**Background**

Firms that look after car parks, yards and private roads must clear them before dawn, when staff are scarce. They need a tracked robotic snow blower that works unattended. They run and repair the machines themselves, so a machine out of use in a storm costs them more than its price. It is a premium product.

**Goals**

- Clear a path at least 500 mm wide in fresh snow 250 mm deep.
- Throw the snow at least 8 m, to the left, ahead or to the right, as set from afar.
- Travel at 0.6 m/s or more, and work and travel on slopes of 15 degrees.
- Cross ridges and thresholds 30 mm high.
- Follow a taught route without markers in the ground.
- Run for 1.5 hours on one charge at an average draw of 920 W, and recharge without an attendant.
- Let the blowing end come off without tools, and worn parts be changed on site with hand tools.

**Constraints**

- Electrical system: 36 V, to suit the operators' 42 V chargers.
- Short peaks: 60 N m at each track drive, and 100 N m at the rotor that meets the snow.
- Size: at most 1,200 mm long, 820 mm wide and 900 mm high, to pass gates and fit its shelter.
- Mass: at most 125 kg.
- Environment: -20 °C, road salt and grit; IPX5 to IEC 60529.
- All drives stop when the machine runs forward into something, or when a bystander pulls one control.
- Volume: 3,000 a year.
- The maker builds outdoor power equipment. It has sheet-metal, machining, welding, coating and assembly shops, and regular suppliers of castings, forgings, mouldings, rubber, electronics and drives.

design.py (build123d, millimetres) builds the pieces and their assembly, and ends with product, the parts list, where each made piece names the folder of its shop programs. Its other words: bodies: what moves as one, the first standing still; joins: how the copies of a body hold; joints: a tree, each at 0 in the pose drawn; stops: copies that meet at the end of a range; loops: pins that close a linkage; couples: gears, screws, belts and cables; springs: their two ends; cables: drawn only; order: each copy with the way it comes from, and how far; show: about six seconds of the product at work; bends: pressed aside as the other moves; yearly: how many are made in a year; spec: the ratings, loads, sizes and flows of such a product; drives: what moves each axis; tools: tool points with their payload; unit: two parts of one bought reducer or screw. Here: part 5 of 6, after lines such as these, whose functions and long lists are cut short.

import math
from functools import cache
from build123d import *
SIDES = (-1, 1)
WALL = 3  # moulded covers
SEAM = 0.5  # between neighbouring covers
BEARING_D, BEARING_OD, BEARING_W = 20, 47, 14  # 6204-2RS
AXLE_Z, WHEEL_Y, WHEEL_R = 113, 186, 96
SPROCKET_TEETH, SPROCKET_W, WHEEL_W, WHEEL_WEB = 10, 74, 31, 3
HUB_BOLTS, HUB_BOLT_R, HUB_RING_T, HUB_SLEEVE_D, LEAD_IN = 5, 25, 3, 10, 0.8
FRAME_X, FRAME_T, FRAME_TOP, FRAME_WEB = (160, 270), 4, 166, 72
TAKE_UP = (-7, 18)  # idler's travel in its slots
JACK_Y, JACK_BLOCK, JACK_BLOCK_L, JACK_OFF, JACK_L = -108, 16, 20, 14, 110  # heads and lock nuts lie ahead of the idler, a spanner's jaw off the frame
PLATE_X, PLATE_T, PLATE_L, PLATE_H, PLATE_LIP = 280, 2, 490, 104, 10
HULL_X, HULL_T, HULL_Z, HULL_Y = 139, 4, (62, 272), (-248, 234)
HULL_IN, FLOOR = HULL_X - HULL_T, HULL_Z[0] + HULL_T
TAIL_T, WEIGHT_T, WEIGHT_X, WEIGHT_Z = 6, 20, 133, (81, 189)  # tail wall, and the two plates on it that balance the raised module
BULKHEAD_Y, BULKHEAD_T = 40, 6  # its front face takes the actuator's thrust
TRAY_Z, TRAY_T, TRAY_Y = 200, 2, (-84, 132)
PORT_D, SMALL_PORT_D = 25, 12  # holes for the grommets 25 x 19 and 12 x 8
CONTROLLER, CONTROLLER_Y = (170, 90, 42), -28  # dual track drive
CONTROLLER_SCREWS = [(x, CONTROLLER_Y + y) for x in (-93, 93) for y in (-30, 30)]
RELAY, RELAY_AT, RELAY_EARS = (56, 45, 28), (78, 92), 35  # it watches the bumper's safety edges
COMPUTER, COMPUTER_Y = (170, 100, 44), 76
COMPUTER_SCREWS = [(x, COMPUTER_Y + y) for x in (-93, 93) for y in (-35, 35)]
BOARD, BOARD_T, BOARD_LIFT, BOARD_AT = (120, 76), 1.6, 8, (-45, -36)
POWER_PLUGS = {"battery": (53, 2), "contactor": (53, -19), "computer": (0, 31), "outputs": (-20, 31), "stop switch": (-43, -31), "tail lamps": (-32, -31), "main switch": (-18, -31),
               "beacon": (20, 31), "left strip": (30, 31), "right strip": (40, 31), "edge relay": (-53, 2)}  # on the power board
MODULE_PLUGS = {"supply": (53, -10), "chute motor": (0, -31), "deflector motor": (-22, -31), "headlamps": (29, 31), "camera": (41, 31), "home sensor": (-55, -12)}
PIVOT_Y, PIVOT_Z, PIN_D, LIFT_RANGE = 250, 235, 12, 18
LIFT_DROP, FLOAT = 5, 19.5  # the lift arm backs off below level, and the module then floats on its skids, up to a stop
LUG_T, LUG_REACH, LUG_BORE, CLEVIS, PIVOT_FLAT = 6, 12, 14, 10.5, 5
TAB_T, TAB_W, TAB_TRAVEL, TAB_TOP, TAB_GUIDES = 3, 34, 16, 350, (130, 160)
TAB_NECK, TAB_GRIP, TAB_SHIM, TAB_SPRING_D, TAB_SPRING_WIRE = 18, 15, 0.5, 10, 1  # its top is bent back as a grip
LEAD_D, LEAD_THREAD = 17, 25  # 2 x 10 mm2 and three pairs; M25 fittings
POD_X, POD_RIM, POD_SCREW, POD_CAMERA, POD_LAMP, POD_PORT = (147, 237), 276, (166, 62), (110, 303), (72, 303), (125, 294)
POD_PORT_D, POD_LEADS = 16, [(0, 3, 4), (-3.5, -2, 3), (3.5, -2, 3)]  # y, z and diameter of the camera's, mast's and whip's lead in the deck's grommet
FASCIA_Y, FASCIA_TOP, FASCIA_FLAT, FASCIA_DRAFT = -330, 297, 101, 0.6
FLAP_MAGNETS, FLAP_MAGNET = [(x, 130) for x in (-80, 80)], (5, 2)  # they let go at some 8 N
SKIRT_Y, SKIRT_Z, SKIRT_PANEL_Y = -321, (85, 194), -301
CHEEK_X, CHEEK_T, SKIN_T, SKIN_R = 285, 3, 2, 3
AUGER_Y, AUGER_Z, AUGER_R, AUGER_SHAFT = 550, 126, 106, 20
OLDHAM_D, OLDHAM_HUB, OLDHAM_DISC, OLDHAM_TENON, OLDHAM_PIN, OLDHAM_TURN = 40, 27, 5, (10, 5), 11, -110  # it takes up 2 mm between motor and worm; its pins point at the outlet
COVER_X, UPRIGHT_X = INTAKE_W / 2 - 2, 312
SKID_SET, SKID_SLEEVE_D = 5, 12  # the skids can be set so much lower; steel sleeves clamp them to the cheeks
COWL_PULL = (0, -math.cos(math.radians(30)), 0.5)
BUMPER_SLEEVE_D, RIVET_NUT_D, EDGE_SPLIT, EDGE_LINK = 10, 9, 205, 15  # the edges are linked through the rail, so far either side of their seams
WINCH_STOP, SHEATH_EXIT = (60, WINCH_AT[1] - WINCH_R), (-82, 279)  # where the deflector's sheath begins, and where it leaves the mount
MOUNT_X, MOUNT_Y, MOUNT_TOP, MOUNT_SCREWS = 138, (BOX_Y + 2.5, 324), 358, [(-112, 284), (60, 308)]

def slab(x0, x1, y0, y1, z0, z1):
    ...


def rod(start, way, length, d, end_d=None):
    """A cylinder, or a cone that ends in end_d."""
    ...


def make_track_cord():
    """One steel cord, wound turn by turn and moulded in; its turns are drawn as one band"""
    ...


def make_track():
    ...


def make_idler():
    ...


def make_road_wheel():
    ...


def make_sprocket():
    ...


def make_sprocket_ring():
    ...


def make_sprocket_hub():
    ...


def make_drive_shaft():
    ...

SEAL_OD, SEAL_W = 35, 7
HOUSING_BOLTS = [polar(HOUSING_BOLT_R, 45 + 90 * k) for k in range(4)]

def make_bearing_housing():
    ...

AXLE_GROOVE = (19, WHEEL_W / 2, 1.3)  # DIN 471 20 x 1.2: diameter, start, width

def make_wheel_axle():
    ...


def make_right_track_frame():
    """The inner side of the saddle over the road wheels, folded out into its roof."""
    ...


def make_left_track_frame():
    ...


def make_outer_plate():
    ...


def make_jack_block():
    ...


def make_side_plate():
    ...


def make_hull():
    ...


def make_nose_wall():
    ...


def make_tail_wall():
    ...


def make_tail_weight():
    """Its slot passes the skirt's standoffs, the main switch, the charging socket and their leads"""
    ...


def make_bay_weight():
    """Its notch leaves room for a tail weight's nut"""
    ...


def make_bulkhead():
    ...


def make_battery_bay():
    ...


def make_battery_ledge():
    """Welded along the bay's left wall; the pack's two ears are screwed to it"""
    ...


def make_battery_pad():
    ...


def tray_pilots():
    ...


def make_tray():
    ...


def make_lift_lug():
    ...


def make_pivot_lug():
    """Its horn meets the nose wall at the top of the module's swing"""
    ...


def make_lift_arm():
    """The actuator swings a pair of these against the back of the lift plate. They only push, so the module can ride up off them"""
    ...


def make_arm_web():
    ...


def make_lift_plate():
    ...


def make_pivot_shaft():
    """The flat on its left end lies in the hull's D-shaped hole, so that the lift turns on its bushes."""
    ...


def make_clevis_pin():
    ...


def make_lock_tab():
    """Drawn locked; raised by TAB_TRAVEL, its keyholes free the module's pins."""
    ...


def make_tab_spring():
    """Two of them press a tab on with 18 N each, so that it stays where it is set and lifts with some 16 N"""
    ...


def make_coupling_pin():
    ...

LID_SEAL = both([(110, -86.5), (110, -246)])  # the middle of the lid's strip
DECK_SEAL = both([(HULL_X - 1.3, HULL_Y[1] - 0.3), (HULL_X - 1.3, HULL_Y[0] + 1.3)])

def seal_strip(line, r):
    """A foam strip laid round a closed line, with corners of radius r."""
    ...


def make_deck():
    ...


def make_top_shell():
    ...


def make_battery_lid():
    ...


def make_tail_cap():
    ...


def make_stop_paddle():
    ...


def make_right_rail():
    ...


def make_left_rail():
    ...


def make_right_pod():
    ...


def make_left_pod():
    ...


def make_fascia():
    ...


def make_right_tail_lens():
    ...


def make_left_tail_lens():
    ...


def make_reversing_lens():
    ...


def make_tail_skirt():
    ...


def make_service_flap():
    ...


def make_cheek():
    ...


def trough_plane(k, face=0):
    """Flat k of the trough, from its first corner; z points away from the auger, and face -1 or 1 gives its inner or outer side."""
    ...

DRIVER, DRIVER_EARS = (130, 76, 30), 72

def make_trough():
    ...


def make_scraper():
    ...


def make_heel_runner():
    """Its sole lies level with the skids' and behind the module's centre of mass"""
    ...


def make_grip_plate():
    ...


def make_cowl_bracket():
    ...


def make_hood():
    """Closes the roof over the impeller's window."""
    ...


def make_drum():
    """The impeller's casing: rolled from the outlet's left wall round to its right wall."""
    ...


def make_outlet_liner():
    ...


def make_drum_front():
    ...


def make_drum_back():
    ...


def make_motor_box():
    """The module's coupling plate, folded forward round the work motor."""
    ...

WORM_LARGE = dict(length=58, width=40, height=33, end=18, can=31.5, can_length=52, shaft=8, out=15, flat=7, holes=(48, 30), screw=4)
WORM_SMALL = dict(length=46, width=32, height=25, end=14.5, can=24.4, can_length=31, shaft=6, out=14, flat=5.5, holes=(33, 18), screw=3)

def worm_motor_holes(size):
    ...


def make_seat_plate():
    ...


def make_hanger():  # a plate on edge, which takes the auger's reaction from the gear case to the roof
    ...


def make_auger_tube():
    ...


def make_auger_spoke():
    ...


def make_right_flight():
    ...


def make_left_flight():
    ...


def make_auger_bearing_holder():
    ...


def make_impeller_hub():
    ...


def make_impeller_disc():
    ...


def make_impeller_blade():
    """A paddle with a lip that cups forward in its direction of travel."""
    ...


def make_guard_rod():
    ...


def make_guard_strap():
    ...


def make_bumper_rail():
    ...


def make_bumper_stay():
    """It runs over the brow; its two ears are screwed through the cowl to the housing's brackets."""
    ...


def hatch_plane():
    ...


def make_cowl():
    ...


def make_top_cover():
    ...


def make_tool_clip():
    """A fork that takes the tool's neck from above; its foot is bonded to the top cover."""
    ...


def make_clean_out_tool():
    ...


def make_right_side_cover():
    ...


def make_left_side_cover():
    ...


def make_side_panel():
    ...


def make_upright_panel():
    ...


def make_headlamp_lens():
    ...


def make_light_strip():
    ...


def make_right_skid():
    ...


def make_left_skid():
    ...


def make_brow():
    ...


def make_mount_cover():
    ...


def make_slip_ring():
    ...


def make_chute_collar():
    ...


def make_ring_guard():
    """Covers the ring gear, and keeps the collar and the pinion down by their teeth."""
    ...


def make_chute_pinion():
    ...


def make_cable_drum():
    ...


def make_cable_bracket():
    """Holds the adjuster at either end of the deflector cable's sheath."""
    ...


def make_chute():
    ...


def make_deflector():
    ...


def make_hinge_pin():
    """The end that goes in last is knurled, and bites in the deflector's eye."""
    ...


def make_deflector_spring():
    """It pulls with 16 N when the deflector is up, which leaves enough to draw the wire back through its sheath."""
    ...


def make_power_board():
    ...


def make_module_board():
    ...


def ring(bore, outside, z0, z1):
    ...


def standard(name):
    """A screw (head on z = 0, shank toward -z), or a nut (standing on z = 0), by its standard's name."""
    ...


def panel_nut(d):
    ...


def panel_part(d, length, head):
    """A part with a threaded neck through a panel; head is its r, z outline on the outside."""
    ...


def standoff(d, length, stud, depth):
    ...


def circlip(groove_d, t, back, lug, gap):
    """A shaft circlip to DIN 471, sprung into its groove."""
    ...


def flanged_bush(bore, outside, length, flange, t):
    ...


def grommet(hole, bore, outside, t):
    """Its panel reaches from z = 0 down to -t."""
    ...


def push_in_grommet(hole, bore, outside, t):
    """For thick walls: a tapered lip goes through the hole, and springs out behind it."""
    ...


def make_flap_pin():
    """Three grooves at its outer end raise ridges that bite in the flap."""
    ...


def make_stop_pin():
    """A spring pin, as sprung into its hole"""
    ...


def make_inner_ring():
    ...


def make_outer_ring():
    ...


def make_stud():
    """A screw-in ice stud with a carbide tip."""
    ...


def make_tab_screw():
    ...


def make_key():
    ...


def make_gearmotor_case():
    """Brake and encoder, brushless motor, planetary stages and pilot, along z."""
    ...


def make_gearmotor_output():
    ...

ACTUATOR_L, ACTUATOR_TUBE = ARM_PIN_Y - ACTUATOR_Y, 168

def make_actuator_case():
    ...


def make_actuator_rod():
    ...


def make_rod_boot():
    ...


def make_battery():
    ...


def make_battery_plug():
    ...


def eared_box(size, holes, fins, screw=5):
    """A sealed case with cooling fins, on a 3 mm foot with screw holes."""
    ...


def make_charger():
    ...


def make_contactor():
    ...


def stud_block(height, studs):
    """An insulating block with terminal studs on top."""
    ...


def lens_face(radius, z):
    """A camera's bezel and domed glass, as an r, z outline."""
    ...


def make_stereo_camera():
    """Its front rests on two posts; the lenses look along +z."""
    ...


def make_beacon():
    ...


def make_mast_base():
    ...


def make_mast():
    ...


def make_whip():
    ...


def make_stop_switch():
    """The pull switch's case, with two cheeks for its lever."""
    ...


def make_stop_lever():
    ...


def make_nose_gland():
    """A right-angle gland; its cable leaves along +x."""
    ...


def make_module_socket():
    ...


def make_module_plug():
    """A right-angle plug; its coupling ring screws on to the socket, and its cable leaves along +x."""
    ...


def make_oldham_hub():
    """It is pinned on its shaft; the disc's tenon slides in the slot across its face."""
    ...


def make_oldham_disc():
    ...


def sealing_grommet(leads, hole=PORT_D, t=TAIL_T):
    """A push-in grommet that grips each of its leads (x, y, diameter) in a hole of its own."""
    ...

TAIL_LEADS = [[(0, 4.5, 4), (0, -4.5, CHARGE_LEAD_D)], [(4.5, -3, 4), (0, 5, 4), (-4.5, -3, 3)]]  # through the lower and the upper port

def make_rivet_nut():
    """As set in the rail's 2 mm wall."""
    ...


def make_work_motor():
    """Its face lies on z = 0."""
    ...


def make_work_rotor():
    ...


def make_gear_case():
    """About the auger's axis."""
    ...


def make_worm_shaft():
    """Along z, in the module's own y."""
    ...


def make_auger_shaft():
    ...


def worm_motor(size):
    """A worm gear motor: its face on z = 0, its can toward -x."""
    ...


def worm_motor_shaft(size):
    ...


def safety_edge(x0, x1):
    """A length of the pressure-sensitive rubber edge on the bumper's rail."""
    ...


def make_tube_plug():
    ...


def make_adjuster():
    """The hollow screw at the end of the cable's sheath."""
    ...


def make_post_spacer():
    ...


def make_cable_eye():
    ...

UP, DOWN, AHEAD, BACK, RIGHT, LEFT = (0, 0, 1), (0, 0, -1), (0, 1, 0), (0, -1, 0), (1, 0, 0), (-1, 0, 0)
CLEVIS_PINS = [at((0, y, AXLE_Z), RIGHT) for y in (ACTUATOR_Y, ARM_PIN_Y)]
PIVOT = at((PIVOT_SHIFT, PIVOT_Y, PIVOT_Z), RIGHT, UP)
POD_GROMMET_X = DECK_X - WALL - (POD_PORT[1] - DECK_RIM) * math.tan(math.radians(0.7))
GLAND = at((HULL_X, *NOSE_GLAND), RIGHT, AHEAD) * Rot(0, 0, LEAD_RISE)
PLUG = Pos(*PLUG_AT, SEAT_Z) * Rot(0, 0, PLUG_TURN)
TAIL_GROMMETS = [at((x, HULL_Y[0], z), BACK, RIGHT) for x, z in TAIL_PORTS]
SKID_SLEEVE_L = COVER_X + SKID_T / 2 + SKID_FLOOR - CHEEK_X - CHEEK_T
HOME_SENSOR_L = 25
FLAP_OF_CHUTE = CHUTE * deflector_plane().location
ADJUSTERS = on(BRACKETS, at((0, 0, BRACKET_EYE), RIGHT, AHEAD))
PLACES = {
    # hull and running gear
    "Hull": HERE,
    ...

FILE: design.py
# Machine screws without a lock nut come with a locking patch (DIN 267-28). The shear bolts are class 4.6, and each parts at some 95 N m.
STANDARD = {
    "Housing screw": "ISO4762 M6x25", "Sprocket screw": "ISO4762 M6x16", "Hub screw": "ISO4762 M8x16", "Frame screw": "ISO4762 M8x40", "Frame nut": "ISO10511 M8",
    "Axle bolt": "ISO4017 M10x20", "Jack screw": f"ISO4017 M8x{JACK_L}", "Jack nut": "ISO4032 M8", "Plate screw": "ISO4762 M4x8", "Receiver screw": "ISO7380 M4x12",
    "Controller screw": "ISO7380 M4x8", "Tray screw": "TAPPING 4.8x13", "Case screw": "TAPPING 4.8x9.5", "Board screw": "ISO7380 M3x6", "Shell screw": "TAPPING 4.2x32",
    "Rail screw": "ISO7380 M4x12", "Whip nut": "ISO4035 M8", "Pod screw": "TAPPING 4.8x38", "Mast screw": "TAPPING 2.9x19", "Skirt screw": "ISO7380 M4x8",
    "Fascia screw": "ISO7380 M4x12", "Camera screw": "TAPPING 2.9x16", "Cap screw": "TAPPING 4.2x32", "Stop screw": "TAPPING 4.2x13", "Paddle screw": "ISO7380 M3x6",
    "Motor screw": "ISO7380 M6x10", "Shear bolt": "ISO4017 M6x35", "Shear nut": "ISO10511 M6", "Holder screw": "ISO7380 M6x10", "Hanger screw": "ISO4017 M8x16",
    "Hanger bolt": "ISO4017 M6x16", "Hanger nut": "ISO10511 M6", "Scraper bolt": "ISO7380 M6x16", "Scraper nut": "ISO10511 M6", "Guard screw": "ISO7380 M5x20",
    "Skid bolt": "ISO4017 M8x35", "Skid nut": "ISO10511 M8", "Brow screw": "TAPPING 4.2x16", "Cover screw": "TAPPING 4.2x16", "Bumper screw": "ISO7380 M6x40",
    "Stay screw": "TAPPING 4.8x13", "Seat screw": "ISO7380 M4x8", "Chute motor screw": "ISO10642 M4x8", "Deflector motor screw": "ISO10642 M3x8", "Chute screw": "ISO7380 M4x12", "Chute nut": "ISO10511 M4",
    "Drum set screw": "ISO4026 M4x10", "Bracket screw": "ISO7380 M4x12", "Bracket nut": "ISO10511 M4", "Adjuster nut": "ISO4035 M6", "Post screw": "ISO7380 M5x25", "Post nut": "ISO10511 M5",
    "Weight screw": "ISO4762 M10x60", "Bay weight screw": "ISO4017 M10x20", "Weight nut": "ISO10511 M10", "Pack screw": "ISO4762 M6x16", "Liner screw": "TAPPING 2.9x13", "Upright screw": "TAPPING 4.2x19", "Grip screw": "ISO7380 M5x10",
    "Ear screw": "ISO7380 M5x10", "Sensor nut": "ISO4035 M6",
}


def placed(name, piece=None):
    """All copies of a piece; a standard fastener is known by its name."""
    return [place * (standard(STANDARD[name]) if piece is None else piece) for place in PLACES[name]]


if __name__ == "__main__":
    assembly = Compound(children=[
        *placed("Hull", make_hull()),  # Hull
        *placed("Nose wall", make_nose_wall()),  # Nose wall
        *placed("Tail wall", make_tail_wall()),  # Tail wall
        *placed("Bulkhead", make_bulkhead()),  # Bulkhead
        *placed("Battery bay", make_battery_bay()),  # Battery bay
        *placed("Battery ledge", make_battery_ledge()),  # Battery ledge
        *placed("Tail weight", make_tail_weight()),  # Tail weight
        *placed("Weight screw"),  # Weight screw
        *placed("Weight nut"),  # Weight nut
        *placed("Bay weight", make_bay_weight()),  # Bay weight
        *placed("Bay weight screw"),  # Bay weight screw
        *placed("Gearmotor", make_gearmotor_case()),  # Gearmotor
        *placed("Gearmotor output", make_gearmotor_output()),  # Gearmotor output
        *placed("Bearing housing", make_bearing_housing()),  # Bearing housing
        *placed("Housing screw"),  # Housing screw
        *placed("Drive shaft", make_drive_shaft()),  # Drive shaft
        *placed("Drive bearing inner ring", make_inner_ring()),  # Drive bearing inner ring
        *placed("Drive bearing outer ring", make_outer_ring()),  # Drive bearing outer ring
        *placed("Shaft seal", ring(BEARING_D + 0.05, SEAL_OD, 0, SEAL_W)),  # Shaft seal
        *placed("Key", make_key()),  # Key
        *placed("Sprocket hub", make_sprocket_hub()),  # Sprocket hub
        *placed("Sprocket", make_sprocket()),  # Sprocket
        *placed("Sprocket sleeve", ring(6.4, HUB_SLEEVE_D, 0, WHEEL_WEB)),  # Sprocket sleeve
        *placed("Sprocket ring", make_sprocket_ring()),  # Sprocket ring
        *placed("Sprocket screw"),  # Sprocket screw
        *placed("Hub washer", ring(8.4, 24, 0, 2)),  # Hub washer
        *placed("Hub screw"),  # Hub screw
        *placed("Left track frame", make_left_track_frame()),  # Left track frame
        *placed("Right track frame", make_right_track_frame()),  # Right track frame
        *placed("Outer plate", make_outer_plate()),  # Outer plate
        *placed("Frame spacer", ring(8.4, 18, 0, FRAME_X[0] - HULL_X)),  # Frame spacer
        *placed("Frame screw"),  # Frame screw
        *placed("Frame nut"),  # Frame nut
        *placed("Idler", make_idler()),  # Idler
        *placed("Road wheel", make_road_wheel()),  # Road wheel
        *placed("Wheel axle", make_wheel_axle()),  # Wheel axle
        *placed("Wheel bearing inner ring", make_inner_ring()),  # Wheel bearing inner ring
        *placed("Wheel bearing outer ring", make_outer_ring()),  # Wheel bearing outer ring
        *placed("Axle circlip", circlip(AXLE_GROOVE[0], 1.2, 2.6, 4, 3.6)),  # Axle circlip
        *placed("Axle bolt"),  # Axle bolt
        *placed("Jack block", make_jack_block()),  # Jack block
        *placed("Jack screw"),  # Jack screw
        *placed("Jack nut"),  # Jack nut
        *placed("Track", make_track()),  # Track
        *placed("Track cord", make_track_cord()),  # Track cord
        *placed("Stud", make_stud()),  # Stud
        *placed("Plate standoff", standoff(4, PLATE_X - FRAME_X[1], 6, 7)),  # Plate standoff
        *placed("Side plate", make_side_plate()),  # Side plate
        *placed("Plate screw"),  # Plate screw
        *placed("Lift lug", make_lift_lug()),  # Lift lug
        *placed("Lift arm", make_lift_arm()),  # Lift arm
        *placed("Arm web", make_arm_web()),  # Arm web
        *placed("Pivot lug", make_pivot_lug()),  # Pivot lug
        *placed("Lift bush", flanged_bush(PIN_D, LUG_BORE, LUG_T + 1, 20, 1)),  # Lift bush
        *placed("Lift plate", make_lift_plate()),  # Lift plate
        *placed("Pivot shaft", make_pivot_shaft()),  # Pivot shaft
        *placed("Clevis pin", make_clevis_pin()),  # Clevis pin
        *placed("Pin circlip", circlip(11.5, 1, 1.8, 3.3, 3.3)),  # Pin circlip
        *placed("Lift actuator", make_actuator_case()),  # Lift actuator
        *placed("Lift rod", make_actuator_rod()),  # Lift rod
        *placed("Rod boot", make_rod_boot()),  # Rod boot
        *placed("Lock tab", make_lock_tab()),  # Lock tab
        *placed("Tab shim", ring(6.05, 12, 0, TAB_SHIM)),  # Tab shim
        *placed("Tab spring", make_tab_spring()),  # Tab spring
        *placed("Tab screw", make_tab_screw()),  # Tab screw
        *placed("Charging receiver", make_charger()),  # Charging receiver
        *placed("Receiver screw"),  # Receiver screw
        *placed("Track controller", eared_box(CONTROLLER, [(x, y - CONTROLLER_Y) for x, y in CONTROLLER_SCREWS], 15, 4)),  # Track controller
        *placed("Edge relay", eared_box(RELAY, [(s * RELAY_EARS, 0) for s in SIDES], 0, 4)),  # Edge relay
        *placed("Controller screw"),  # Controller screw
        *placed("Tray", make_tray()),  # Tray
        *placed("Tray screw"),  # Tray screw
        *placed("Computer", eared_box(COMPUTER, [(x, y - COMPUTER_Y) for x, y in COMPUTER_SCREWS], 15)),  # Computer
        *placed("Contactor", make_contactor()),  # Contactor
        *placed("Return stud", stud_block(16, [0])),  # Return stud
        *placed("Charge fuse", stud_block(14, [-12, 0, 12])),  # Charge fuse
        *placed("Tray grommet", grommet(PORT_D, 19, 31, TRAY_T)),  # Tray grommet
        *placed("Tail grommet", sealing_grommet(TAIL_LEADS[0])),  # Tail grommet
        *placed("Fascia grommet", sealing_grommet(TAIL_LEADS[1])),  # Fascia grommet
        *placed("Bulkhead grommet", push_in_grommet(PORT_D, 19, 31, BULKHEAD_T)),  # Bulkhead grommet
        *placed("Case screw"),  # Case screw
        *placed("Board standoff", ring(3, 4.2, 0, BOARD_LIFT)),  # Board standoff
        *placed("Power board", make_power_board()),  # Power board
        *placed("Module board", make_module_board()),  # Module board
        *placed("Board screw"),  # Board screw
        *placed("Battery pad", make_battery_pad()),  # Battery pad
        *placed("Battery", make_battery()),  # Battery
        *placed("Pack screw"),  # Pack screw
        *placed("Battery plug", make_battery_plug()),  # Battery plug
        *placed("Nose gland", make_nose_gland()),  # Nose gland
        *placed("Gland nut", panel_nut(LEAD_THREAD)),  # Gland nut
        *placed("Deck seal", seal_strip(DECK_SEAL, 0)),  # Deck seal
        *placed("Deck", make_deck()),  # Deck
        *placed("Lid seal", seal_strip(LID_SEAL, 6)),  # Lid seal
        *placed("Left pod grommet", sealing_grommet(POD_LEADS[:2], POD_PORT_D, WALL)),  # Left pod grommet
        *placed("Right pod grommet", sealing_grommet(POD_LEADS, POD_PORT_D, WALL)),  # Right pod grommet
        *placed("Top shell", make_top_shell()),  # Top shell
        *placed("Shell screw"),  # Shell screw
        *placed("Battery lid", make_battery_lid()),  # Battery lid
        *placed("Lid magnet", rod((0, 0, 0), UP, 3, 10)),  # Lid magnet
        *placed("Beacon", make_beacon()),  # Beacon
        *placed("Lamp nut", panel_nut(12)),  # Lamp nut
        *placed("Light strip", make_light_strip()),  # Light strip
        *placed("Left rail", make_left_rail()),  # Left rail
        *placed("Right rail", make_right_rail()),  # Right rail
        *placed("Rail screw"),  # Rail screw
        *placed("Whip antenna", make_whip()),  # Whip antenna
        *placed("Whip nut"),  # Whip nut
        *placed("Left pod", make_left_pod()),  # Left pod
        *placed("Right pod", make_right_pod()),  # Right pod
        *placed("Pod screw"),  # Pod screw
        *placed("Side camera", panel_part(20, 16, lens_face(22, 3))),  # Side camera
        *placed("Side lamp", panel_part(12, 12, [(7.5, 0), (7.5, 1), (4, 2)])),  # Side lamp
        *placed("Panel nut", panel_nut(20)),  # Panel nut
        *placed("Mast base", make_mast_base()),  # Mast base
        *placed("Mast screw"),  # Mast screw
        *placed("Mast", make_mast()),  # Mast
        *placed("Skirt standoff", standoff(4, HULL_Y[0] - SKIRT_PANEL_Y - WALL, 6, 10)),  # Skirt standoff
        *placed("Tail skirt", make_tail_skirt()),  # Tail skirt
        *placed("Skirt screw"),  # Skirt screw
        *placed("Main switch", panel_part(19, 34, [(11, 0), (11, 1.5), (8, 2), (8, 4)])),  # Main switch
        *placed("Switch nut", panel_nut(19)),  # Switch nut
        *placed("Charge socket", panel_part(20, 24, [(14, 0), (14, 3), (12, 3), (12, 14)])),  # Charge socket
        *placed("Service flap", make_service_flap()),  # Service flap
        *placed("Flap pin", make_flap_pin()),  # Flap pin
        *placed("Flap magnet", rod((0, 0, 0), UP, FLAP_MAGNET[1], FLAP_MAGNET[0])),  # Flap magnet
        *placed("Fascia standoff", standoff(4, HULL_Y[0] - FASCIA_Y - 7, 6, 10)),  # Fascia standoff
        *placed("Fascia", make_fascia()),  # Fascia
        *placed("Fascia screw"),  # Fascia screw
        *placed("Left tail lens", make_left_tail_lens()),  # Left tail lens
        *placed("Right tail lens", make_right_tail_lens()),  # Right tail lens
        *placed("Reversing lens", make_reversing_lens()),  # Reversing lens
        *placed("Lamp module", slab(-18, 18, -8, 8, -4, 0)),  # Lamp module
        *placed("Stereo camera", make_stereo_camera()),  # Stereo camera
        *placed("Camera screw"),  # Camera screw
        *placed("Tail cap", make_tail_cap()),  # Tail cap
        *placed("Cap screw"),  # Cap screw
        *placed("Stop switch", make_stop_switch()),  # Stop switch
        *placed("Stop lever", make_stop_lever()),  # Stop lever
        *placed("Stop screw"),  # Stop screw
        *placed("Stop paddle", make_stop_paddle()),  # Stop paddle
        *placed("Paddle screw"),  # Paddle screw
        *placed("Trough", make_trough()),  # Trough
        *placed("Cheek", make_cheek()),  # Cheek
        *placed("Hood", make_hood()),  # Hood
        *placed("Heel runner", make_heel_runner()),  # Heel runner
        *placed("Grip plate", make_grip_plate()),  # Grip plate
        *placed("Cowl bracket", make_cowl_bracket()),  # Cowl bracket
        *placed("Drum front", make_drum_front()),  # Drum front
        *placed("Drum", make_drum()),  # Drum
        *placed("Drum back", make_drum_back()),  # Drum back
        *placed("Motor box", make_motor_box()),  # Motor box
        *placed("Seat plate", make_seat_plate()),  # Seat plate
        *placed("Coupling pin", make_coupling_pin()),  # Coupling pin
        *placed("Outlet liner", make_outlet_liner()),  # Outlet liner
        *placed("Liner screw"),  # Liner screw
        *placed("Module socket", make_module_socket()),  # Module socket
        *placed("Module plug", make_module_plug()),  # Module plug
        *placed("Work motor", make_work_motor()),  # Work motor
        *placed("Work rotor", make_work_rotor()),  # Work rotor
        *placed("Motor screw"),  # Motor screw
        *placed("Impeller hub", make_impeller_hub()),  # Impeller hub
        *placed("Impeller disc", make_impeller_disc()),  # Impeller disc
        *placed("Impeller blade", make_impeller_blade()),  # Impeller blade
        *placed("Oldham hub", make_oldham_hub()),  # Oldham hub
        *placed("Oldham disc", make_oldham_disc()),  # Oldham disc
        *placed("Impeller pin", ring(3.6, 6, 0, OLDHAM_D)),  # Impeller pin
        *placed("Gear case", make_gear_case()),  # Gear case
        *placed("Worm shaft", make_worm_shaft()),  # Worm shaft
        *placed("Auger shaft", make_auger_shaft()),  # Auger shaft
        *placed("Auger tube", make_auger_tube()),  # Auger tube
        *placed("Auger spoke", make_auger_spoke()),  # Auger spoke
        *placed("Right-hand flight", make_right_flight()),  # Right-hand flight
        *placed("Left-hand flight", make_left_flight()),  # Left-hand flight
        *placed("Shear bolt"),  # Shear bolt
        *placed("Shear nut"),  # Shear nut
        *placed("Bearing holder", make_auger_bearing_holder()),  # Bearing holder
        *placed("Auger bush", flanged_bush(AUGER_SHAFT, 23, 16.5, 30, 1.5)),  # Auger bush
        *placed("Holder screw"),  # Holder screw
        *placed("Hanger", make_hanger()),  # Hanger
        *placed("Hanger screw"),  # Hanger screw
        *placed("Hanger bolt"),  # Hanger bolt
        *placed("Hanger nut"),  # Hanger nut
        *placed("Scraper", make_scraper()),  # Scraper
        *placed("Scraper bolt"),  # Scraper bolt
        *placed("Scraper nut"),  # Scraper nut
        *placed("Guard rod", make_guard_rod()),  # Guard rod
        *placed("Guard strap", make_guard_strap()),  # Guard strap
        *placed("Guard screw"),  # Guard screw
        *placed("Left side cover", make_left_side_cover()),  # Left side cover
        *placed("Right side cover", make_right_side_cover()),  # Right side cover
        *placed("Upright screw"),  # Upright screw
        *placed("Side panel", make_side_panel()),  # Side panel
        *placed("Upright panel", make_upright_panel()),  # Upright panel
        *placed("Left skid", make_left_skid()),  # Left skid
        *placed("Right skid", make_right_skid()),  # Right skid
        *placed("Skid sleeve", ring(8.4, SKID_SLEEVE_D, 0, SKID_SLEEVE_L)),  # Skid sleeve
        *placed("Skid washer", ring(8.4, 16, 0, 1.6)),  # Skid washer
        *placed("Skid bolt"),  # Skid bolt
        *placed("Skid nut"),  # Skid nut
        *placed("Blower driver", eared_box(DRIVER, [(s * DRIVER_EARS, 0) for s in SIDES], 11)),  # Blower driver
        *placed("Module fuse", stud_block(14, [-10, 10])),  # Module fuse
        *placed("Brow grommet", grommet(SMALL_PORT_D, 8, 16, SKIN_T)),  # Brow grommet
        *placed("Cheek grommet", push_in_grommet(SMALL_PORT_D, 8, 16, CHEEK_T)),  # Cheek grommet
        *placed("Brow", make_brow()),  # Brow
        *placed("Brow screw"),  # Brow screw
        *placed("Headlamp lens", make_headlamp_lens()),  # Headlamp lens
        *placed("Cowl", make_cowl()),  # Cowl
        *placed("Grip washer", ring(5.3, 15, 0, 1.2)),  # Grip washer
        *placed("Grip screw"),  # Grip screw
        *placed("Top cover", make_top_cover()),  # Top cover
        *placed("Cover screw"),  # Cover screw
        *placed("Tool clip", make_tool_clip()),  # Tool clip
        *placed("Clean-out tool", make_clean_out_tool()),  # Clean-out tool
        *placed("Bumper rail", make_bumper_rail()),  # Bumper rail
        *placed("Rivet nut", make_rivet_nut()),  # Rivet nut
        *placed("Bumper sleeve", ring(6.4, BUMPER_SLEEVE_D, 0, UPRIGHT_X - CHEEK_X - CHEEK_T)),  # Bumper sleeve
        *placed("Bumper screw"),  # Bumper screw
        *placed("Tube plug", make_tube_plug()),  # Tube plug
        *placed("Bumper stay", make_bumper_stay()),  # Bumper stay
        *placed("Stay screw"),  # Stay screw
        *placed("Ear screw"),  # Ear screw
        *placed("Middle safety edge", safety_edge(-EDGE_SPLIT, EDGE_SPLIT)),  # Middle safety edge
        *placed("Corner safety edge", safety_edge(EDGE_SPLIT + SEAM, 400)),  # Corner safety edge
        *placed("Mount cover", make_mount_cover()),  # Mount cover
        *placed("Seat screw"),  # Seat screw
        *placed("Chute motor", worm_motor(WORM_LARGE)),  # Chute motor
        *placed("Chute motor shaft", worm_motor_shaft(WORM_LARGE)),  # Chute motor shaft
        *placed("Chute motor screw"),  # Chute motor screw
        *placed("Chute pinion", make_chute_pinion()),  # Chute pinion
        *placed("Slip ring", make_slip_ring()),  # Slip ring
        *placed("Stop pin", make_stop_pin()),  # Stop pin
        *placed("Home sensor", rod((0, 0, 0), UP, HOME_SENSOR_L, 6)),  # Home sensor
        *placed("Sensor nut"),  # Sensor nut
        *placed("Home magnet", rod((0, 0, 0), UP, 3, 6)),  # Home magnet
        *placed("Chute collar", make_chute_collar()),  # Chute collar
        *placed("Ring guard", make_ring_guard()),  # Ring guard
        *placed("Chute", make_chute()),  # Chute
        *placed("Chute screw"),  # Chute screw
        *placed("Chute nut"),  # Chute nut
        *placed("Deflector", make_deflector()),  # Deflector
        *placed("Hinge pin", make_hinge_pin()),  # Hinge pin
        *placed("Deflector spring", make_deflector_spring()),  # Deflector spring
        *placed("Deflector motor", worm_motor(WORM_SMALL)),  # Deflector motor
        *placed("Deflector motor shaft", worm_motor_shaft(WORM_SMALL)),  # Deflector motor shaft
        *placed("Deflector motor screw"),  # Deflector motor screw
        *placed("Cable drum", make_cable_drum()),  # Cable drum
        *placed("Drum set screw"),  # Drum set screw
        *placed("Cable bracket", make_cable_bracket()),  # Cable bracket
        *placed("Bracket screw"),  # Bracket screw
        *placed("Bracket nut"),  # Bracket nut
        *placed("Cable adjuster", make_adjuster()),  # Cable adjuster
        *placed("Adjuster nut"),  # Adjuster nut
        *placed("Post screw"),  # Post screw
        *placed("Post spacer", make_post_spacer()),  # Post spacer
        *placed("Cable eye", make_cable_eye()),  # Cable eye
        *placed("Post nut"),  # Post nut
    ])


# ======== The product

STEEL, STRONG_STEEL, SHAFT_STEEL, ALUMINIUM = "mild steel S235", "structural steel S355", "steel C45", "aluminium 6061-T6"
BLACK_PAINT, GREY_PAINT, ZINC = "black paint", "#3b3c40 paint", "zinc steel"
GREY, YELLOW, BLACK, OPAL = "#3b3c40 plastic", "#f2dc2a plastic", "#161617 plastic", "white plastic"
STUD_PITCH = -1.3


def made(material, finish, *names, **more):
    return {n: {"folder": n.lower().replace(" ", "_").replace("-", "_"), "material": material, "finish": finish, **more} for n in names}


def bought(what, finish, grams, *names, **more):
    return {n: {"bought": what, "finish": finish, "grams": grams, **more} for n in names}


def thread(d, start, end, male=False, pitch=None):
    coarse = {3: 0.5, 4: 0.7, 5: 0.8, 6: 1, 8: 1.25, 10: 1.5, LEAD_THREAD: 1.5}
    return {"male": male, "d": d, "pitch": pitch or coarse.get(d, 1), "from": list(start), "to": list(end)}


def neck(d, length):
    return [thread(d, (0, 0, 0), (0, 0, -length), True)]


def nut_thread(d):
    return [thread(d, (0, 0, 0), (0, 0, 3))]


def standoff_threads(d, length, depth):
    return [*neck(d, 6), thread(d, (0, 0, length), (0, 0, length - depth))]


def worm_motor_threads(size):
    return [thread(size["screw"], (x, y, 0), (x, y, -size["screw"] - 2)) for x, y in worm_motor_holes(size)]

def every(*names):
    return [f"{n}-{k + 1}" for n in names for k in range(len(PLACES[n]))]


def share(name, k, of):
    """The k-th of so many equal shares of a piece's copies."""
    count = len(PLACES[name]) // of
    return every(name)[k * count:(k + 1) * count]


def side(k, *names):
    """The left (0) or right (1) half of these pieces' copies."""
    return [copy for n in names for copy in share(n, k, 2)]


def some(name, *numbers):
    return [f"{name}-{k}" for k in numbers]


def joined(how, copies, *others):
    """Each of the copies joined to each of the others."""
    return [[a, b, how] for a in copies for b in others]


def numbers(vector):
    return [round(v, 4) for v in vector]


def put(copies, way=None, travel=60):
    return {"put": copies, "from": numbers(way), "travel": travel} if way else {"put": copies}


def axis_of(copy):
    name, k = copy.rsplit("-", 1)
    return Plane(PLACES[name][int(k) - 1]).z_dir


def fit(copies, travel=30, sense=1):
    """Steps that bring each copy in along its own axis."""
    ways = {}
    for copy in copies:
        ways.setdefault(tuple(numbers(axis_of(copy) * sense)), []).append(copy)
    return [put(group, way, travel) for way, group in ways.items()]


def group(name, *steps):
    return {"group": name, "steps": list(steps)}


def hinge(name, carrier, moves, point, axis, span=None, **more):
    return {"name": name, "type": "hinge", "on": carrier, "moves": moves, "at": numbers(point), "axis": numbers(axis), **({"range": list(span)} if span else {}), **more}


def slide(name, carrier, moves, point, axis, span, **more):
    return {**hinge(name, carrier, moves, point, axis, span, **more), "type": "slide"}


def cable(d, *way, finish="black rubber"):
    """A lead through points; a body's name stands before the points that it carries."""
    body, stops = "core", []
    for item in way:
        if isinstance(item, str):
            body = item
        else:
            stops.append((body, Vector(item)))
    points = [p for _, p in stops]
    legs = [(b - a).normalized() for a, b in zip(points, points[1:])]
    return {"d": d, "finish": finish, "through": [[b, numbers(p), numbers((u + v).normalized())] for (b, p), u, v in zip(stops, legs[:1] + legs, legs + legs[-1:])]}


def cores(d, colours, step, *way):
    """Single cores side by side, a step apart."""
    shifts = [Vector(step) * (k - (len(colours) - 1) / 2) for k in range(len(colours))]
    return [cable(d, *[p if isinstance(p, str) else Vector(p) + shift for p in way], finish=f"{colour} rubber") for colour, shift in zip(colours, shifts)]


def spot(place, *point):
    return (place * Pos(*point)).position


def core_plug(name):
    return spot(PLACES["Power board"][0], *POWER_PLUGS[name], 10)


def module_plug(name):
    return spot(PLACES["Module board"][0], *MODULE_PLUGS[name], 8)


def through_tail(port, k):
    """The straight way of a lead through its hole in a grommet of the tail wall."""
    x, y, _ = TAIL_LEADS[port][k]
    return [spot(TAIL_GROMMETS[port], x, y, z) for z in (8, 0, -TAIL_T - 6)]


def through_deck(k):
    """The straight way of a lead outward through its hole in the right pod's grommet."""
    y, z, _ = POD_LEADS[k]
    return [(POD_GROMMET_X + x, POD_PORT[0] + y, POD_PORT[1] + z) for x in (-5, 4, 12)]


def flip(s, *points):
    return [(s * x, y, z) for x, y, z in points]


HANDS = ("left", "right")
GLAND_MOUTH, SOCKET_MOUTH = spot(GLAND, 0, 0, -10), spot(PLUG, 0, 0, -10)
WHEEL_NAMES = ["left idler", "right idler", "left rear road wheel", "left front road wheel", "right rear road wheel", "right front road wheel"]
WHEEL_COPIES = every("Idler", "Road wheel")
WHEEL_SIDES = (0, 1, 0, 0, 1, 1)
WHEEL_CARRIERS = ["left idler axle", "right idler axle", *["core"] * 4]
JACK_NAMES = [f"{hand} {where} jack" for hand in HANDS for where in ("inner", "outer")]
JACK_PITCH = 1.25
JACK_TURNS = 360 * TAKE_UP[1] / JACK_PITCH
ACTUATOR_ENDS = [PIVOT.position - CLEVIS_PINS[0].position + (CLEVIS_PINS[1].position - PIVOT.position).rotate(Axis.X, turn) for turn in (-LIFT_DROP, LIFT_RANGE)]
STROKE = [round(end.length - ACTUATOR_L + 0.1 * s, 1) for s, end in zip(SIDES, ACTUATOR_ENDS)]
WINCH_TURN = 200  # degrees of the drum for the deflector's whole swing
# The PTFE-lined sheath runs behind the chute's ring, and lies on the mount in a bight that unrolls round the chute as this turns.
SHEATH = [spot(ADJUSTERS[0], 0, 0, -18), (0, 283, 319.5), (-50, 280, 322), (-73, 279, 333), (*SHEATH_EXIT, MOUNT_TOP - 2), (-74, 277, 378), (-52, 274, 387), (-16, 270, 379), (20, 270, 369), (41, 278, 368),
          (49, 297, 372), (40, 315, 379), (18, 320, 388), (-25, 307, 411), "chute", (-62, 300, 450), spot(ADJUSTERS[1], 0, 0, -60), spot(ADJUSTERS[1], 0, 0, -18)]

TRAY_CASE_SCREWS, DRIVER_SCREWS = every("Case screw")[:len(tray_pilots())], every("Case screw")[len(tray_pilots()):]
HOUSING = every("Trough", "Cheek", "Hood", "Heel runner", "Grip plate", "Cowl bracket", "Drum front", "Drum", "Drum back", "Motor box", "Seat plate", "Coupling pin")
MODULE = HOUSING + every(
    "Outlet liner", "Liner screw", "Module socket", "Module fuse", "Upright screw", "Skid sleeve", "Skid washer", "Grip washer", "Grip screw", "Rivet nut", "Bumper sleeve", "Ear screw", "Stop pin", "Home sensor", "Sensor nut",
    "Module plug", "Work motor", "Motor screw", "Gear case", "Bearing holder", "Auger bush", "Holder screw", "Hanger", "Hanger screw", "Hanger bolt", "Hanger nut", "Scraper",
    "Scraper bolt", "Scraper nut", "Guard rod", "Guard strap", "Guard screw", "Left side cover", "Right side cover", "Side panel", "Upright panel", "Left skid", "Right skid", "Skid bolt", "Skid nut",
    "Blower driver", "Module board", "Brow", "Brow screw", "Headlamp lens", "Cowl", "Top cover", "Cover screw", "Tool clip", "Clean-out tool", "Bumper rail", "Bumper screw",
    "Tube plug", "Bumper stay", "Stay screw", "Middle safety edge", "Corner safety edge", "Mount cover", "Seat screw", "Chute motor", "Chute motor screw", "Slip ring", "Ring guard",
    "Deflector motor", "Deflector motor screw", "Brow grommet", "Cheek grommet") + side(1, "Board standoff", "Board screw", "Stereo camera", "Camera screw") + side(0, "Cable bracket", "Cable adjuster", "Adjuster nut") + [
    *DRIVER_SCREWS, *some("Lamp module", 4, 5), "Gland nut-2"]


def wheel_steps(k):
    """A wheel is built up on its axle."""
    inner, outer = (share(f"Wheel bearing {which} ring", k, 6) for which in ("inner", "outer"))
    out = axis_of(WHEEL_COPIES[k])
    return group(WHEEL_NAMES[k], put([WHEEL_COPIES[k]]), put([inner[0], outer[0]], -out), put([inner[1], outer[1]], out),
                 put([f"Wheel axle-{k + 1}"], -out, 110), put([f"Axle circlip-{k + 1}"], out, 30))


def clip_steps(k):
    return [put([clip], way, 30) for clip, way in zip(share("Pin circlip", k, 3), (RIGHT, LEFT))]


def side_steps(k):
    """Drive, track frame, wheels and track of one side."""
    s, hand = SIDES[k], HANDS[k]
    out, wheels = (s, 0, 0), [n for n in range(6) if WHEEL_SIDES[n] == k]
    inner, outer = (side(k, f"Drive bearing {which} ring") for which in ("inner", "outer"))
    bolts = [copy for n in wheels for copy in share("Axle bolt", n, 6)]
    return [
        group(f"{hand} shaft", put(side(k, "Drive shaft")), put([inner[0], outer[0]], (-s, 0, 0), 70), put([inner[1], outer[1]], out, 90),
              put(side(k, "Bearing housing"), out, 120), put(side(k, "Shaft seal"), out, 70), put(side(k, "Key"), (0, s, 0), 20)),
        {"put": side(k, "Gearmotor", "Gearmotor output"), "path": [[-s * 10, 0, 0], [0, 0, 230]]},
        put([f"@{hand} shaft"], out), *fit(side(k, "Housing screw")),
        *(fit(["Nose gland-1"], 20) + fit(["Gland nut-1"]) if hand == "right" else []),
        group(f"{hand} sprocket", put(side(k, "Sprocket hub")), put(side(k, "Sprocket"), out, 70), *fit(side(k, "Sprocket sleeve")), *fit(side(k, "Sprocket ring")), *fit(side(k, "Sprocket screw"))),
        put([f"@{hand} sprocket"], out, 90), *fit(side(k, "Hub washer")), *fit(side(k, "Hub screw")),
        *[wheel_steps(n) for n in wheels],
        group(f"{hand} track frame", put([f"{hand.title()} track frame-1"]), put(side(k, "Outer plate"), out, 20), put(side(k, "Jack block"), DOWN, 110), put(side(k, "Jack nut"), AHEAD, 20),
              put(side(k, "Jack screw"), AHEAD, JACK_L - 15), *fit(side(k, "Frame screw"), 150), put([f"@{WHEEL_NAMES[wheels[0]]}"], BACK, 150),
              *[put([f"@{WHEEL_NAMES[n]}"], DOWN, 90) for n in wheels[1:]], *fit(bolts), *fit(side(k, "Plate standoff")), *fit(side(k, "Frame spacer"), 45, -1)),
        put([f"@{hand} track frame"], out, 150), *fit(side(k, "Frame nut"), 15),  # the screws carry the spacers, and lead the frame into the hull's holes
        {"put": side(k, "Track cord"), "in_place": "wound"}, {"put": side(k, "Track"), "in_place": "wound"},  # the endless track, with its cord, is levered over the slackened idler
        *fit(side(k, "Stud"), 12), *fit(side(k, "Side plate"), 30), *fit(side(k, "Plate screw")),
    ]


def pod_steps(k):
    hand = HANDS[k].title()
    rail = [group("rail", put(["Right rail-1"]), *fit(["Whip antenna-1"]), *fit(["Whip nut-1"], 50)), put(["@rail"], RIGHT, 90)] if k else [put(["Left rail-1"], LEFT, 90)]
    return [*rail, *fit(side(k, "Rail screw"), 90),
            group(f"{hand} pod", put([f"{hand} pod-1"]), *fit(side(k, "Side camera", "Side lamp")), *fit([f"Panel nut-{k + 1}", f"Lamp nut-{k + 2}"], 18),
                  *fit(side(k, "Mast base")), *fit(side(k, "Mast screw"))),
            put([f"@{hand} pod"], UP, 80), *fit(side(k, "Pod screw"), 50), *fit(side(k, "Mast"))]


def auger_steps(k):
    flights = every(("Right-hand flight", "Left-hand flight")[k])
    out = (SIDES[k], 0, 0)
    return group(f"{HANDS[k]} auger", put(side(k, "Auger tube")), *[put([spoke], out, 230) for spoke in side(k, "Auger spoke")],
                 *[put([flight], (UP, DOWN)[n % 2], 130) for n, flight in enumerate(flights)])


ORDER = [
    # the welded hull, its drives and lift
    group("bulkhead", put(["Bulkhead-1"]), put(every("Lift lug"), AHEAD, 20), *fit(some("Lift bush", 1, 2), 8)),
    put(["Hull-1"]), put(every("Nose wall", "Tail wall"), UP, 220), put(["@bulkhead"], UP, 220), put(["Battery bay-1"], UP, 220), put(["Battery ledge-1"], UP, 100),
    *fit(every("Tail grommet", "Fascia grommet", "Bulkhead grommet"), 14),
    {"put": ["Bay weight-1"], "path": [[-5, 0, 0], [0, 0, 230]]}, *fit(every("Bay weight screw")),
    *side_steps(0), *side_steps(1),
    put(["Rod boot-1"], AHEAD, 20),
    {"put": every("Lift actuator", "Lift rod"), "turn": {"at": [0, HULL_Y[1], AXLE_Z], "axis": [1, 0, 0], "angle": -25}, "path": [[0, -130, 60], [0, 0, 200]]},
    put(["Clevis pin-1"], RIGHT, 48), *clip_steps(0),
    group("lift arm", put(["Arm web-1"]), put(["Lift arm-1"], LEFT, 20), put(["Lift arm-2"], RIGHT, 20), *fit(some("Lift bush", 3, 4, 5, 6), 8)),
    put(["@lift arm"], AHEAD, 60), put(["Clevis pin-2"], RIGHT, 48), *clip_steps(1),
    group("lift frame", put(["Lift plate-1"]), put(every("Pivot lug"), BACK, 30), *fit(some("Lift bush", 7, 8), 8), put(every("Lock tab"), BACK, 30),
          *fit(every("Tab shim"), 10), *fit(every("Tab spring"), 10), *fit(every("Tab screw"))),
    put(["@lift frame"], AHEAD, 60), put(["Pivot shaft-1"], RIGHT, 300), *clip_steps(2),
    put(["Tail weight-1"], BACK, 20), put(["Tail weight-2"], BACK, 20), *fit(every("Weight screw"), 70), *fit(every("Weight nut"), 20),
    # electrics and covers of the core
    put(["Charging receiver-1"], DOWN, 30), *fit(every("Receiver screw")), put(every("Track controller", "Edge relay", "Battery pad"), UP, 220), *fit(every("Controller screw")),
    group("tray", put(["Tray-1"]), put(side(0, "Board standoff"), DOWN, 20), *fit(every("Tray grommet"), 10),
          put(every("Power board", "Computer", "Contactor", "Return stud", "Charge fuse"), UP), *fit(side(0, "Board screw") + TRAY_CASE_SCREWS)),
    put(["@tray"], UP, 110), *fit(every("Tray screw")),
    group("top shell", put(["Top shell-1"]), *fit(["Beacon-1"]), *fit(["Lamp nut-1"]), put(every("Light strip"), UP, 20)),
    group("deck", put(["Deck-1"]), *fit(every("Lid magnet")[:4]), *fit(["Lid seal-1"]), *fit(every("Left pod grommet", "Right pod grommet"), 14), put(["@top shell"], UP), *fit(every("Shell screw"))),
    *fit(["Deck seal-1"]), put(["@deck"], UP, 90), *pod_steps(0), *pod_steps(1),
    *fit(every("Skirt standoff", "Fascia standoff")),
    group("skirt", put(["Tail skirt-1"]), *fit(side(0, "Flap magnet"), 10, -1), *fit(every("Main switch", "Charge socket"), 50), *fit(["Switch nut-1", "Panel nut-3"], 40)),
    put(["@skirt"], BACK, 80), *fit(every("Skirt screw")),
    group("flap", put(["Service flap-1"]), *fit(side(1, "Flap magnet"), 10, -1)), put(["@flap"], BACK, 30), *fit(every("Flap pin")),
    group("tail cap", put(["Tail cap-1"]), put(every("Stop switch", "Stop lever"), UP, 90), *fit(["Stop screw-1"], 20), put(["Stop paddle-1"], (0, -0.6, 0.8)), *fit(every("Paddle screw"))),
    group("fascia", put(["Fascia-1"]), put(every("Left tail lens", "Right tail lens", "Reversing lens"), BACK, 20), put(some("Lamp module", 1, 2, 3), AHEAD, 80),
          put(["Stereo camera-1"], AHEAD, 80), *fit(side(0, "Camera screw")), put(["@tail cap"], UP, 30), *fit(every("Cap screw"))),
    put(["@fascia"], BACK, 120), *fit(every("Fascia screw")),
    put(["Battery-1"], UP, 290), *fit(every("Pack screw"), 150), {"put": ["Battery plug-1"], "path": [[-10, 0, 0], [0, 0, 70]]},
    group("lid", put(["Battery lid-1"]), put(every("Lid magnet")[4:], DOWN, 20)), put(["@lid"], UP, 60),
    # the snow module
    auger_steps(0), auger_steps(1),
    group("impeller", put(["Impeller hub-1"]), put(["Impeller disc-1"], BACK, 20), put(every("Impeller blade"), AHEAD, 100)),
    group("auger unit", put(every("Gear case", "Worm shaft", "Auger shaft")), put(["Oldham hub-2"], BACK, 40), *fit(["Impeller pin-2"], 50), put(["Hanger-1"], LEFT, 30), *fit(every("Hanger screw")),
          *[put([f"@{HANDS[k]} auger"], (SIDES[k], 0, 0), 260) for k in (0, 1)], *fit(every("Shear bolt"), 40), *fit(every("Shear nut"), 20),
          *[step for k in (0, 1) for step in (group(f"{HANDS[k]} holder", put(side(k, "Bearing holder")), *fit(side(k, "Auger bush"))), put([f"@{HANDS[k]} holder"], (SIDES[k], 0, 0), 30))]),
    group("guard", put(["Guard rod-1"]), put(["Guard strap-1"], LEFT, 20), put(["Guard strap-2"], RIGHT, 20), put(every("Guard rod")[1:], AHEAD, 90)),
    group("brow", put(["Brow-1"]), put(every("Headlamp lens"), AHEAD, 20), put(["Stereo camera-2", *some("Lamp module", 4, 5)], BACK, 40), *fit(side(1, "Camera screw"))),
    group("top cover", put(["Top cover-1"]), put(every("Tool clip"), UP, 20)),
    group("cowl", put(["Cowl-1"]), put(["@top cover"], hatch_plane().z_dir, 30), *fit(every("Cover screw"))),
    group("bumper", put(["Bumper rail-1"]), *fit(every("Rivet nut"), 20), put(["Middle safety edge-1"], AHEAD, 30), put(["Corner safety edge-1"], (-1, 1, 0), 40), put(["Corner safety edge-2"], (1, 1, 0), 40),
          *fit(every("Tube plug")), put(["Bumper stay-1"], BACK, 30), *fit(every("Stay screw"))),
    group("deflector", put(["Deflector-1"]), *fit(["Post screw-1"]), *fit(["Post spacer-1"]), *fit(["Cable eye-1"]), *fit(["Post nut-1"])),
    group("chute", put(["Chute-1"]), *fit(["Cable bracket-2"]), *fit(["Bracket screw-1"]), *fit(["Bracket nut-1"]), *fit(["Adjuster nut-4"], 5), *fit(["Cable adjuster-2"], 20, -1), *fit(["Adjuster nut-3"]),
          put(["@deflector"], Plane(FLAP_OF_CHUTE).x_dir, 90), *fit(["Hinge pin-1"], 130), put(["Deflector spring-1"], Plane(FLAP_OF_CHUTE).z_dir, 20)),
    group("module", put(["Trough-1"]), put(["Cheek-1"], LEFT, 20), put(["Cheek-2"], RIGHT, 20), put(["Hood-1"], UP, 40), put(["Drum front-1"], BACK, 20), put(["Drum-1"], BACK, 20), put(["Drum back-1"], BACK, 20),
          put(every("Heel runner"), (0, -0.6, -0.8), 30), put(every("Grip plate", "Cowl bracket"), BACK, 30),
          group("motor box", put(["Motor box-1"]), put(every("Coupling pin"), AHEAD, 40)), put(["@motor box"], BACK, 20), put(["Seat plate-1"], UP, 20),
          *fit(["Stop pin-1"]), *fit(["Home sensor-1"]), *fit(["Sensor nut-1"]),
          {"put": ["Outlet liner-1"], "path": [[0, 0, -18], [2, 0, -6], [55, 0, -45], [0, 300, 0]]}, *fit(every("Liner screw")),
          put(every("Chute motor", "Chute motor shaft", "Deflector motor", "Deflector motor shaft"), DOWN, 260), *fit(every("Chute motor screw", "Deflector motor screw")),
          put(every("Work motor", "Work rotor"), BACK, 110), *fit(every("Motor screw")),
          put(["@impeller"], AHEAD, 340), put(["Oldham hub-1"], AHEAD, 300), *fit(["Impeller pin-1"], 170), put(["Oldham disc-1"], AHEAD, 300),
          *fit(["Scraper-1"], 10), *fit(every("Scraper bolt")), *fit(every("Scraper nut"), 15),
          put(["@auger unit"], AHEAD, 340), *fit(every("Holder screw", "Hanger bolt")), *fit(every("Hanger nut"), 15),
          *fit(every("Brow grommet", "Cheek grommet"), 10), put(["@brow"], AHEAD, 40), *fit(every("Brow screw"), 20), put(side(1, "Board standoff"), -trough_plane(3).z_dir, 20),
          *fit(every("Module board", "Blower driver", "Module fuse"), 60), *fit(side(1, "Board screw") + DRIVER_SCREWS), {"put": ["@cowl"], "path": [numbers(Vector(COWL_PULL) * 36), [0, -51, 0], [0, 0, 300]]},
          *fit(every("Grip washer"), 15), *fit(every("Grip screw"), 15), *fit(["Module socket-1"]), {"put": ["Gland nut-2"], "path": [[0, 0, -12], [90, -8, 0]]},
          put(["@guard"], AHEAD, 110), put(["Left side cover-1"], LEFT, 30), put(["Right side cover-1"], RIGHT, 30), *fit(every("Guard screw", "Upright screw")), *fit(every("Bumper sleeve")),
          put([*side(0, "Side panel", "Upright panel"), "Left skid-1"], LEFT, 30), put([*side(1, "Side panel", "Upright panel"), "Right skid-1"], RIGHT, 30),
          *fit(every("Skid sleeve")), *fit(every("Skid washer")), *fit(every("Skid bolt"), 40), *fit(every("Skid nut"), 15),
          put(["@bumper"], UP, 60), *fit(every("Bumper screw"), 45), *fit(every("Ear screw"), 15), put(["Clean-out tool-1"], UP, 40),
          put(["Slip ring-1", "Cable drum-1", "Cable bracket-1"], UP, 30), put(["Chute pinion-1"], UP, 30), *fit(["Drum set screw-1"], 15),
          group("collar", put(["Chute collar-1"]), put(["Home magnet-1"], DOWN, 20)), put(["@collar"], UP, 30), put(["Ring guard-1"], UP, 100),
          *fit(some("Seat screw", 1, 2, 3, 4, 5, 6, 9)), *fit(["Adjuster nut-2"], 5), *fit(["Cable adjuster-1"], 20, -1), *fit(["Adjuster nut-1"], 10),
          put(["@chute"], UP, 70), *fit(every("Chute screw")),
          *[{"put": side(k, "Chute nut"), "path": [[0, 12 * SIDES[k], 0], [0, 0, 50], [-260, 0, 0]]} for k in (0, 1)], put(["Mount cover-1"], UP, 110), *fit(some("Seat screw", 7, 8), 70)),
    {**put(["@module"], AHEAD, 60), "aside": {tab: [0, 0, TAB_TRAVEL] for tab in every("Lock tab")}}, *fit(["Module plug-1"]),
]

product = {
    "name": "Tracked snow-clearing robot",
    "yearly": 3000,
    "pieces": {
        **made(STEEL, BLACK_PAINT, "Hull", "Nose wall", "Tail wall", "Bulkhead", "Battery bay", "Left track frame", "Right track frame", "Outer plate", "Lift lug", "Lift plate", "Motor box", "Hanger",
               "Guard strap", "Battery ledge", "Tail weight", "Bay weight", "Pivot lug", "Lift arm", "Arm web", "Grip plate", "Cowl bracket"),
        **made(STRONG_STEEL, BLACK_PAINT, "Trough", "Cheek", "Hood", "Drum front", "Drum", "Drum back", "Seat plate", "Coupling pin", "Impeller hub", "Impeller disc",
               "Impeller blade", "Auger tube", "Auger spoke", "Right-hand flight", "Left-hand flight", "Guard rod", "Heel runner"),
        **made(STEEL, BLACK_PAINT, "Jack block", threads=[thread(8, (0, 0, 0), (0, 0, JACK_BLOCK_L))]),
        **made(STEEL, GREY_PAINT, "Side plate", "Bumper stay"),
        **made(STEEL, ZINC, "Cable bracket", "Sprocket ring"),
        **made(STEEL, "blackened steel", "Lock tab"),
        **made("galvanised steel DX51D", ZINC, "Tray"),
        **made("wear steel 450 HB", BLACK_PAINT, "Scraper"),
        **made(SHAFT_STEEL, ZINC, "Drive shaft", "Wheel axle", "Pivot shaft", "Clevis pin", "Sprocket hub"),
        **made("stainless steel 304", "stainless steel", "Hinge pin", "Deflector spring", "Tab spring"),
        **made(ALUMINIUM, "aluminium", "Bearing housing", "Bearing holder", "Cable drum"),
        **made("aluminium 6063-T6", GREY_PAINT, "Bumper rail"),
        **made("rubber NR", "black rubber", "Track"),
        **made("rubber EPDM", "black rubber", "Battery pad"),
        **made("PA6-GF30", BLACK, "Sprocket", "Idler", "Road wheel", "Chute collar", "Ring guard", "Chute pinion"),
        **made("PA6-GF30", GREY, "Left rail", "Right rail"),
        **made("ASA", GREY, "Deck", "Top shell", "Battery lid", "Tail cap", "Tail skirt", "Brow", "Left side cover", "Right side cover", "Mount cover"),
        **made("ASA", YELLOW, "Left pod", "Right pod", "Fascia", "Top cover", "Tool clip", "Side panel", "Upright panel"),
        **made("ASA", BLACK, "Service flap"),
        **made("ASA", "#e8262d plastic", "Stop paddle"),
        **made("PP", GREY, "Cowl"),
        **made("PP", YELLOW, "Clean-out tool"),
        **made("PP", BLACK, "Chute", "Deflector"),
        **made("HDPE", GREY, "Left skid", "Right skid"),
        **made("HDPE", BLACK, "Outlet liner"),
        **made("acetal (POM)", BLACK, "Slip ring"),
        **made("PC", OPAL, "Left tail lens", "Right tail lens", "Reversing lens", "Headlamp lens"),
        **made("FR4", "green plastic", "Power board", "Module board"),
        **{name: {"bought": kind, **({"finish": "blackened steel"} if name in ("Plate screw", "Guard screw", "Bumper screw", "Skid bolt", "Chute screw", "Stay screw", "Upright screw", "Grip screw", "Ear screw") else {})} for name, kind in STANDARD.items()},
        **{f"{where} bearing {which} ring": {"bought": "BEARING 6204"} for where in ("Drive", "Wheel") for which in ("inner", "outer")},
        "Board standoff": {"bought": "STANDOFF M3x8"}, "Lid magnet": {"bought": "MAGNET 10x3"}, "Flap magnet": {"bought": "MAGNET 5x2"}, "Home magnet": {"bought": "MAGNET 6x3"},
        "Skid washer": {"bought": "ISO7089 M8", "finish": "blackened steel"},
        **bought("grooved pin ISO 8741 3x14", "stainless steel", 0.8, "Flap pin"),
        **bought("rubber grommet for a 25 mm hole, 25 x 19, 2 mm panel", "black rubber", 3, "Tray grommet", material="rubber", flexible=True),
        **bought("rubber grommet for a 12 mm hole, 12 x 8, 2 mm panel", "black rubber", 1, "Brow grommet", material="rubber", flexible=True),
        **bought("push-in sealing grommet 25 for two leads, 6 mm panel", "black rubber", 7, "Tail grommet", material="rubber EPDM"),
        **bought("push-in sealing grommet 25 for three leads, 6 mm panel", "black rubber", 7, "Fascia grommet", material="rubber EPDM"),
        **bought("push-in sealing grommet 16 for two leads, 3 mm panel", "black rubber", 2, "Left pod grommet", material="rubber EPDM"),
        **bought("push-in sealing grommet 16 for three leads, 3 mm panel", "black rubber", 2, "Right pod grommet", material="rubber EPDM"),
        **bought("self-adhesive closed-cell EPDM foam strip 5 x 3, 1520 long", "black rubber", 4, "Deck seal", material="foam"),
        **bought("self-adhesive closed-cell EPDM foam strip 5 x 3, 750 long", "black rubber", 2, "Lid seal", material="foam"),
        **bought("brass-plated steel cord 7 x 7, 1 mm, 52 turns", "steel", 260, "Track cord", material="steel", flexible=True),
        **bought("push-in grommet 25 x 19, 6 mm panel", "black rubber", 4, "Bulkhead grommet", material="rubber EPDM"),
        **bought("push-in grommet 12 x 8, 3 mm panel", "black rubber", 1, "Cheek grommet", material="rubber EPDM"),
        **bought("shim ring DIN 988 6x12x0.5", "stainless steel", 0.3, "Tab shim"),
        **bought("brushless planetary gear motor 36 V 300 W 45:1 with brake and encoder", "aluminium", 2900, "Gearmotor",
                 threads=[thread(6, (x, y, HULL_IN), (x, y, HULL_IN - 16)) for x, y in HOUSING_BOLTS]),
        **bought("brushless planetary gear motor 36 V 300 W 45:1 with brake and encoder", "steel", 160, "Gearmotor output"),
        **bought("shaft seal 20x35x7 NBR", "black rubber", 8, "Shaft seal", material="rubber NBR"),
        **bought("parallel key DIN 6885 A 6x6x25", "steel", 7, "Key"),
        **bought("large washer ISO 7093 M8", ZINC, 6, "Hub washer"),
        **bought("steel spacer 8.4x18x21", ZINC, 33, "Frame spacer"),
        **bought("steel spacer 6.4x10x3", ZINC, 1, "Sprocket sleeve"),
        **bought("steel spacer 8.4x12x20", ZINC, 9, "Skid sleeve"),
        **bought("steel spacer 6.4x10x24", ZINC, 9, "Bumper sleeve"),
        **bought("large washer ISO 7093 M5", "blackened steel", 1.5, "Grip washer"),
        **bought("blind rivet nut M6, thin head", ZINC, 4, "Rivet nut", threads=[thread(6, (0, 0, -5), (0, 0, -14))], set=True),
        **bought("shaft circlip DIN 471 20 x 1.2, groove 19 x 1.3", "blackened spring steel", 1.3, "Axle circlip", material="spring steel"),
        **bought("shaft circlip DIN 471 12 x 1, groove 11.5 x 1.1", "blackened spring steel", 0.5, "Pin circlip", material="spring steel"),
        **bought("screw-in carbide ice stud 2.9x8", "stainless steel", 0.6, "Stud", threads=[thread(2.9, (0, 0, 0), (0, 0, -8), True, STUD_PITCH)]),
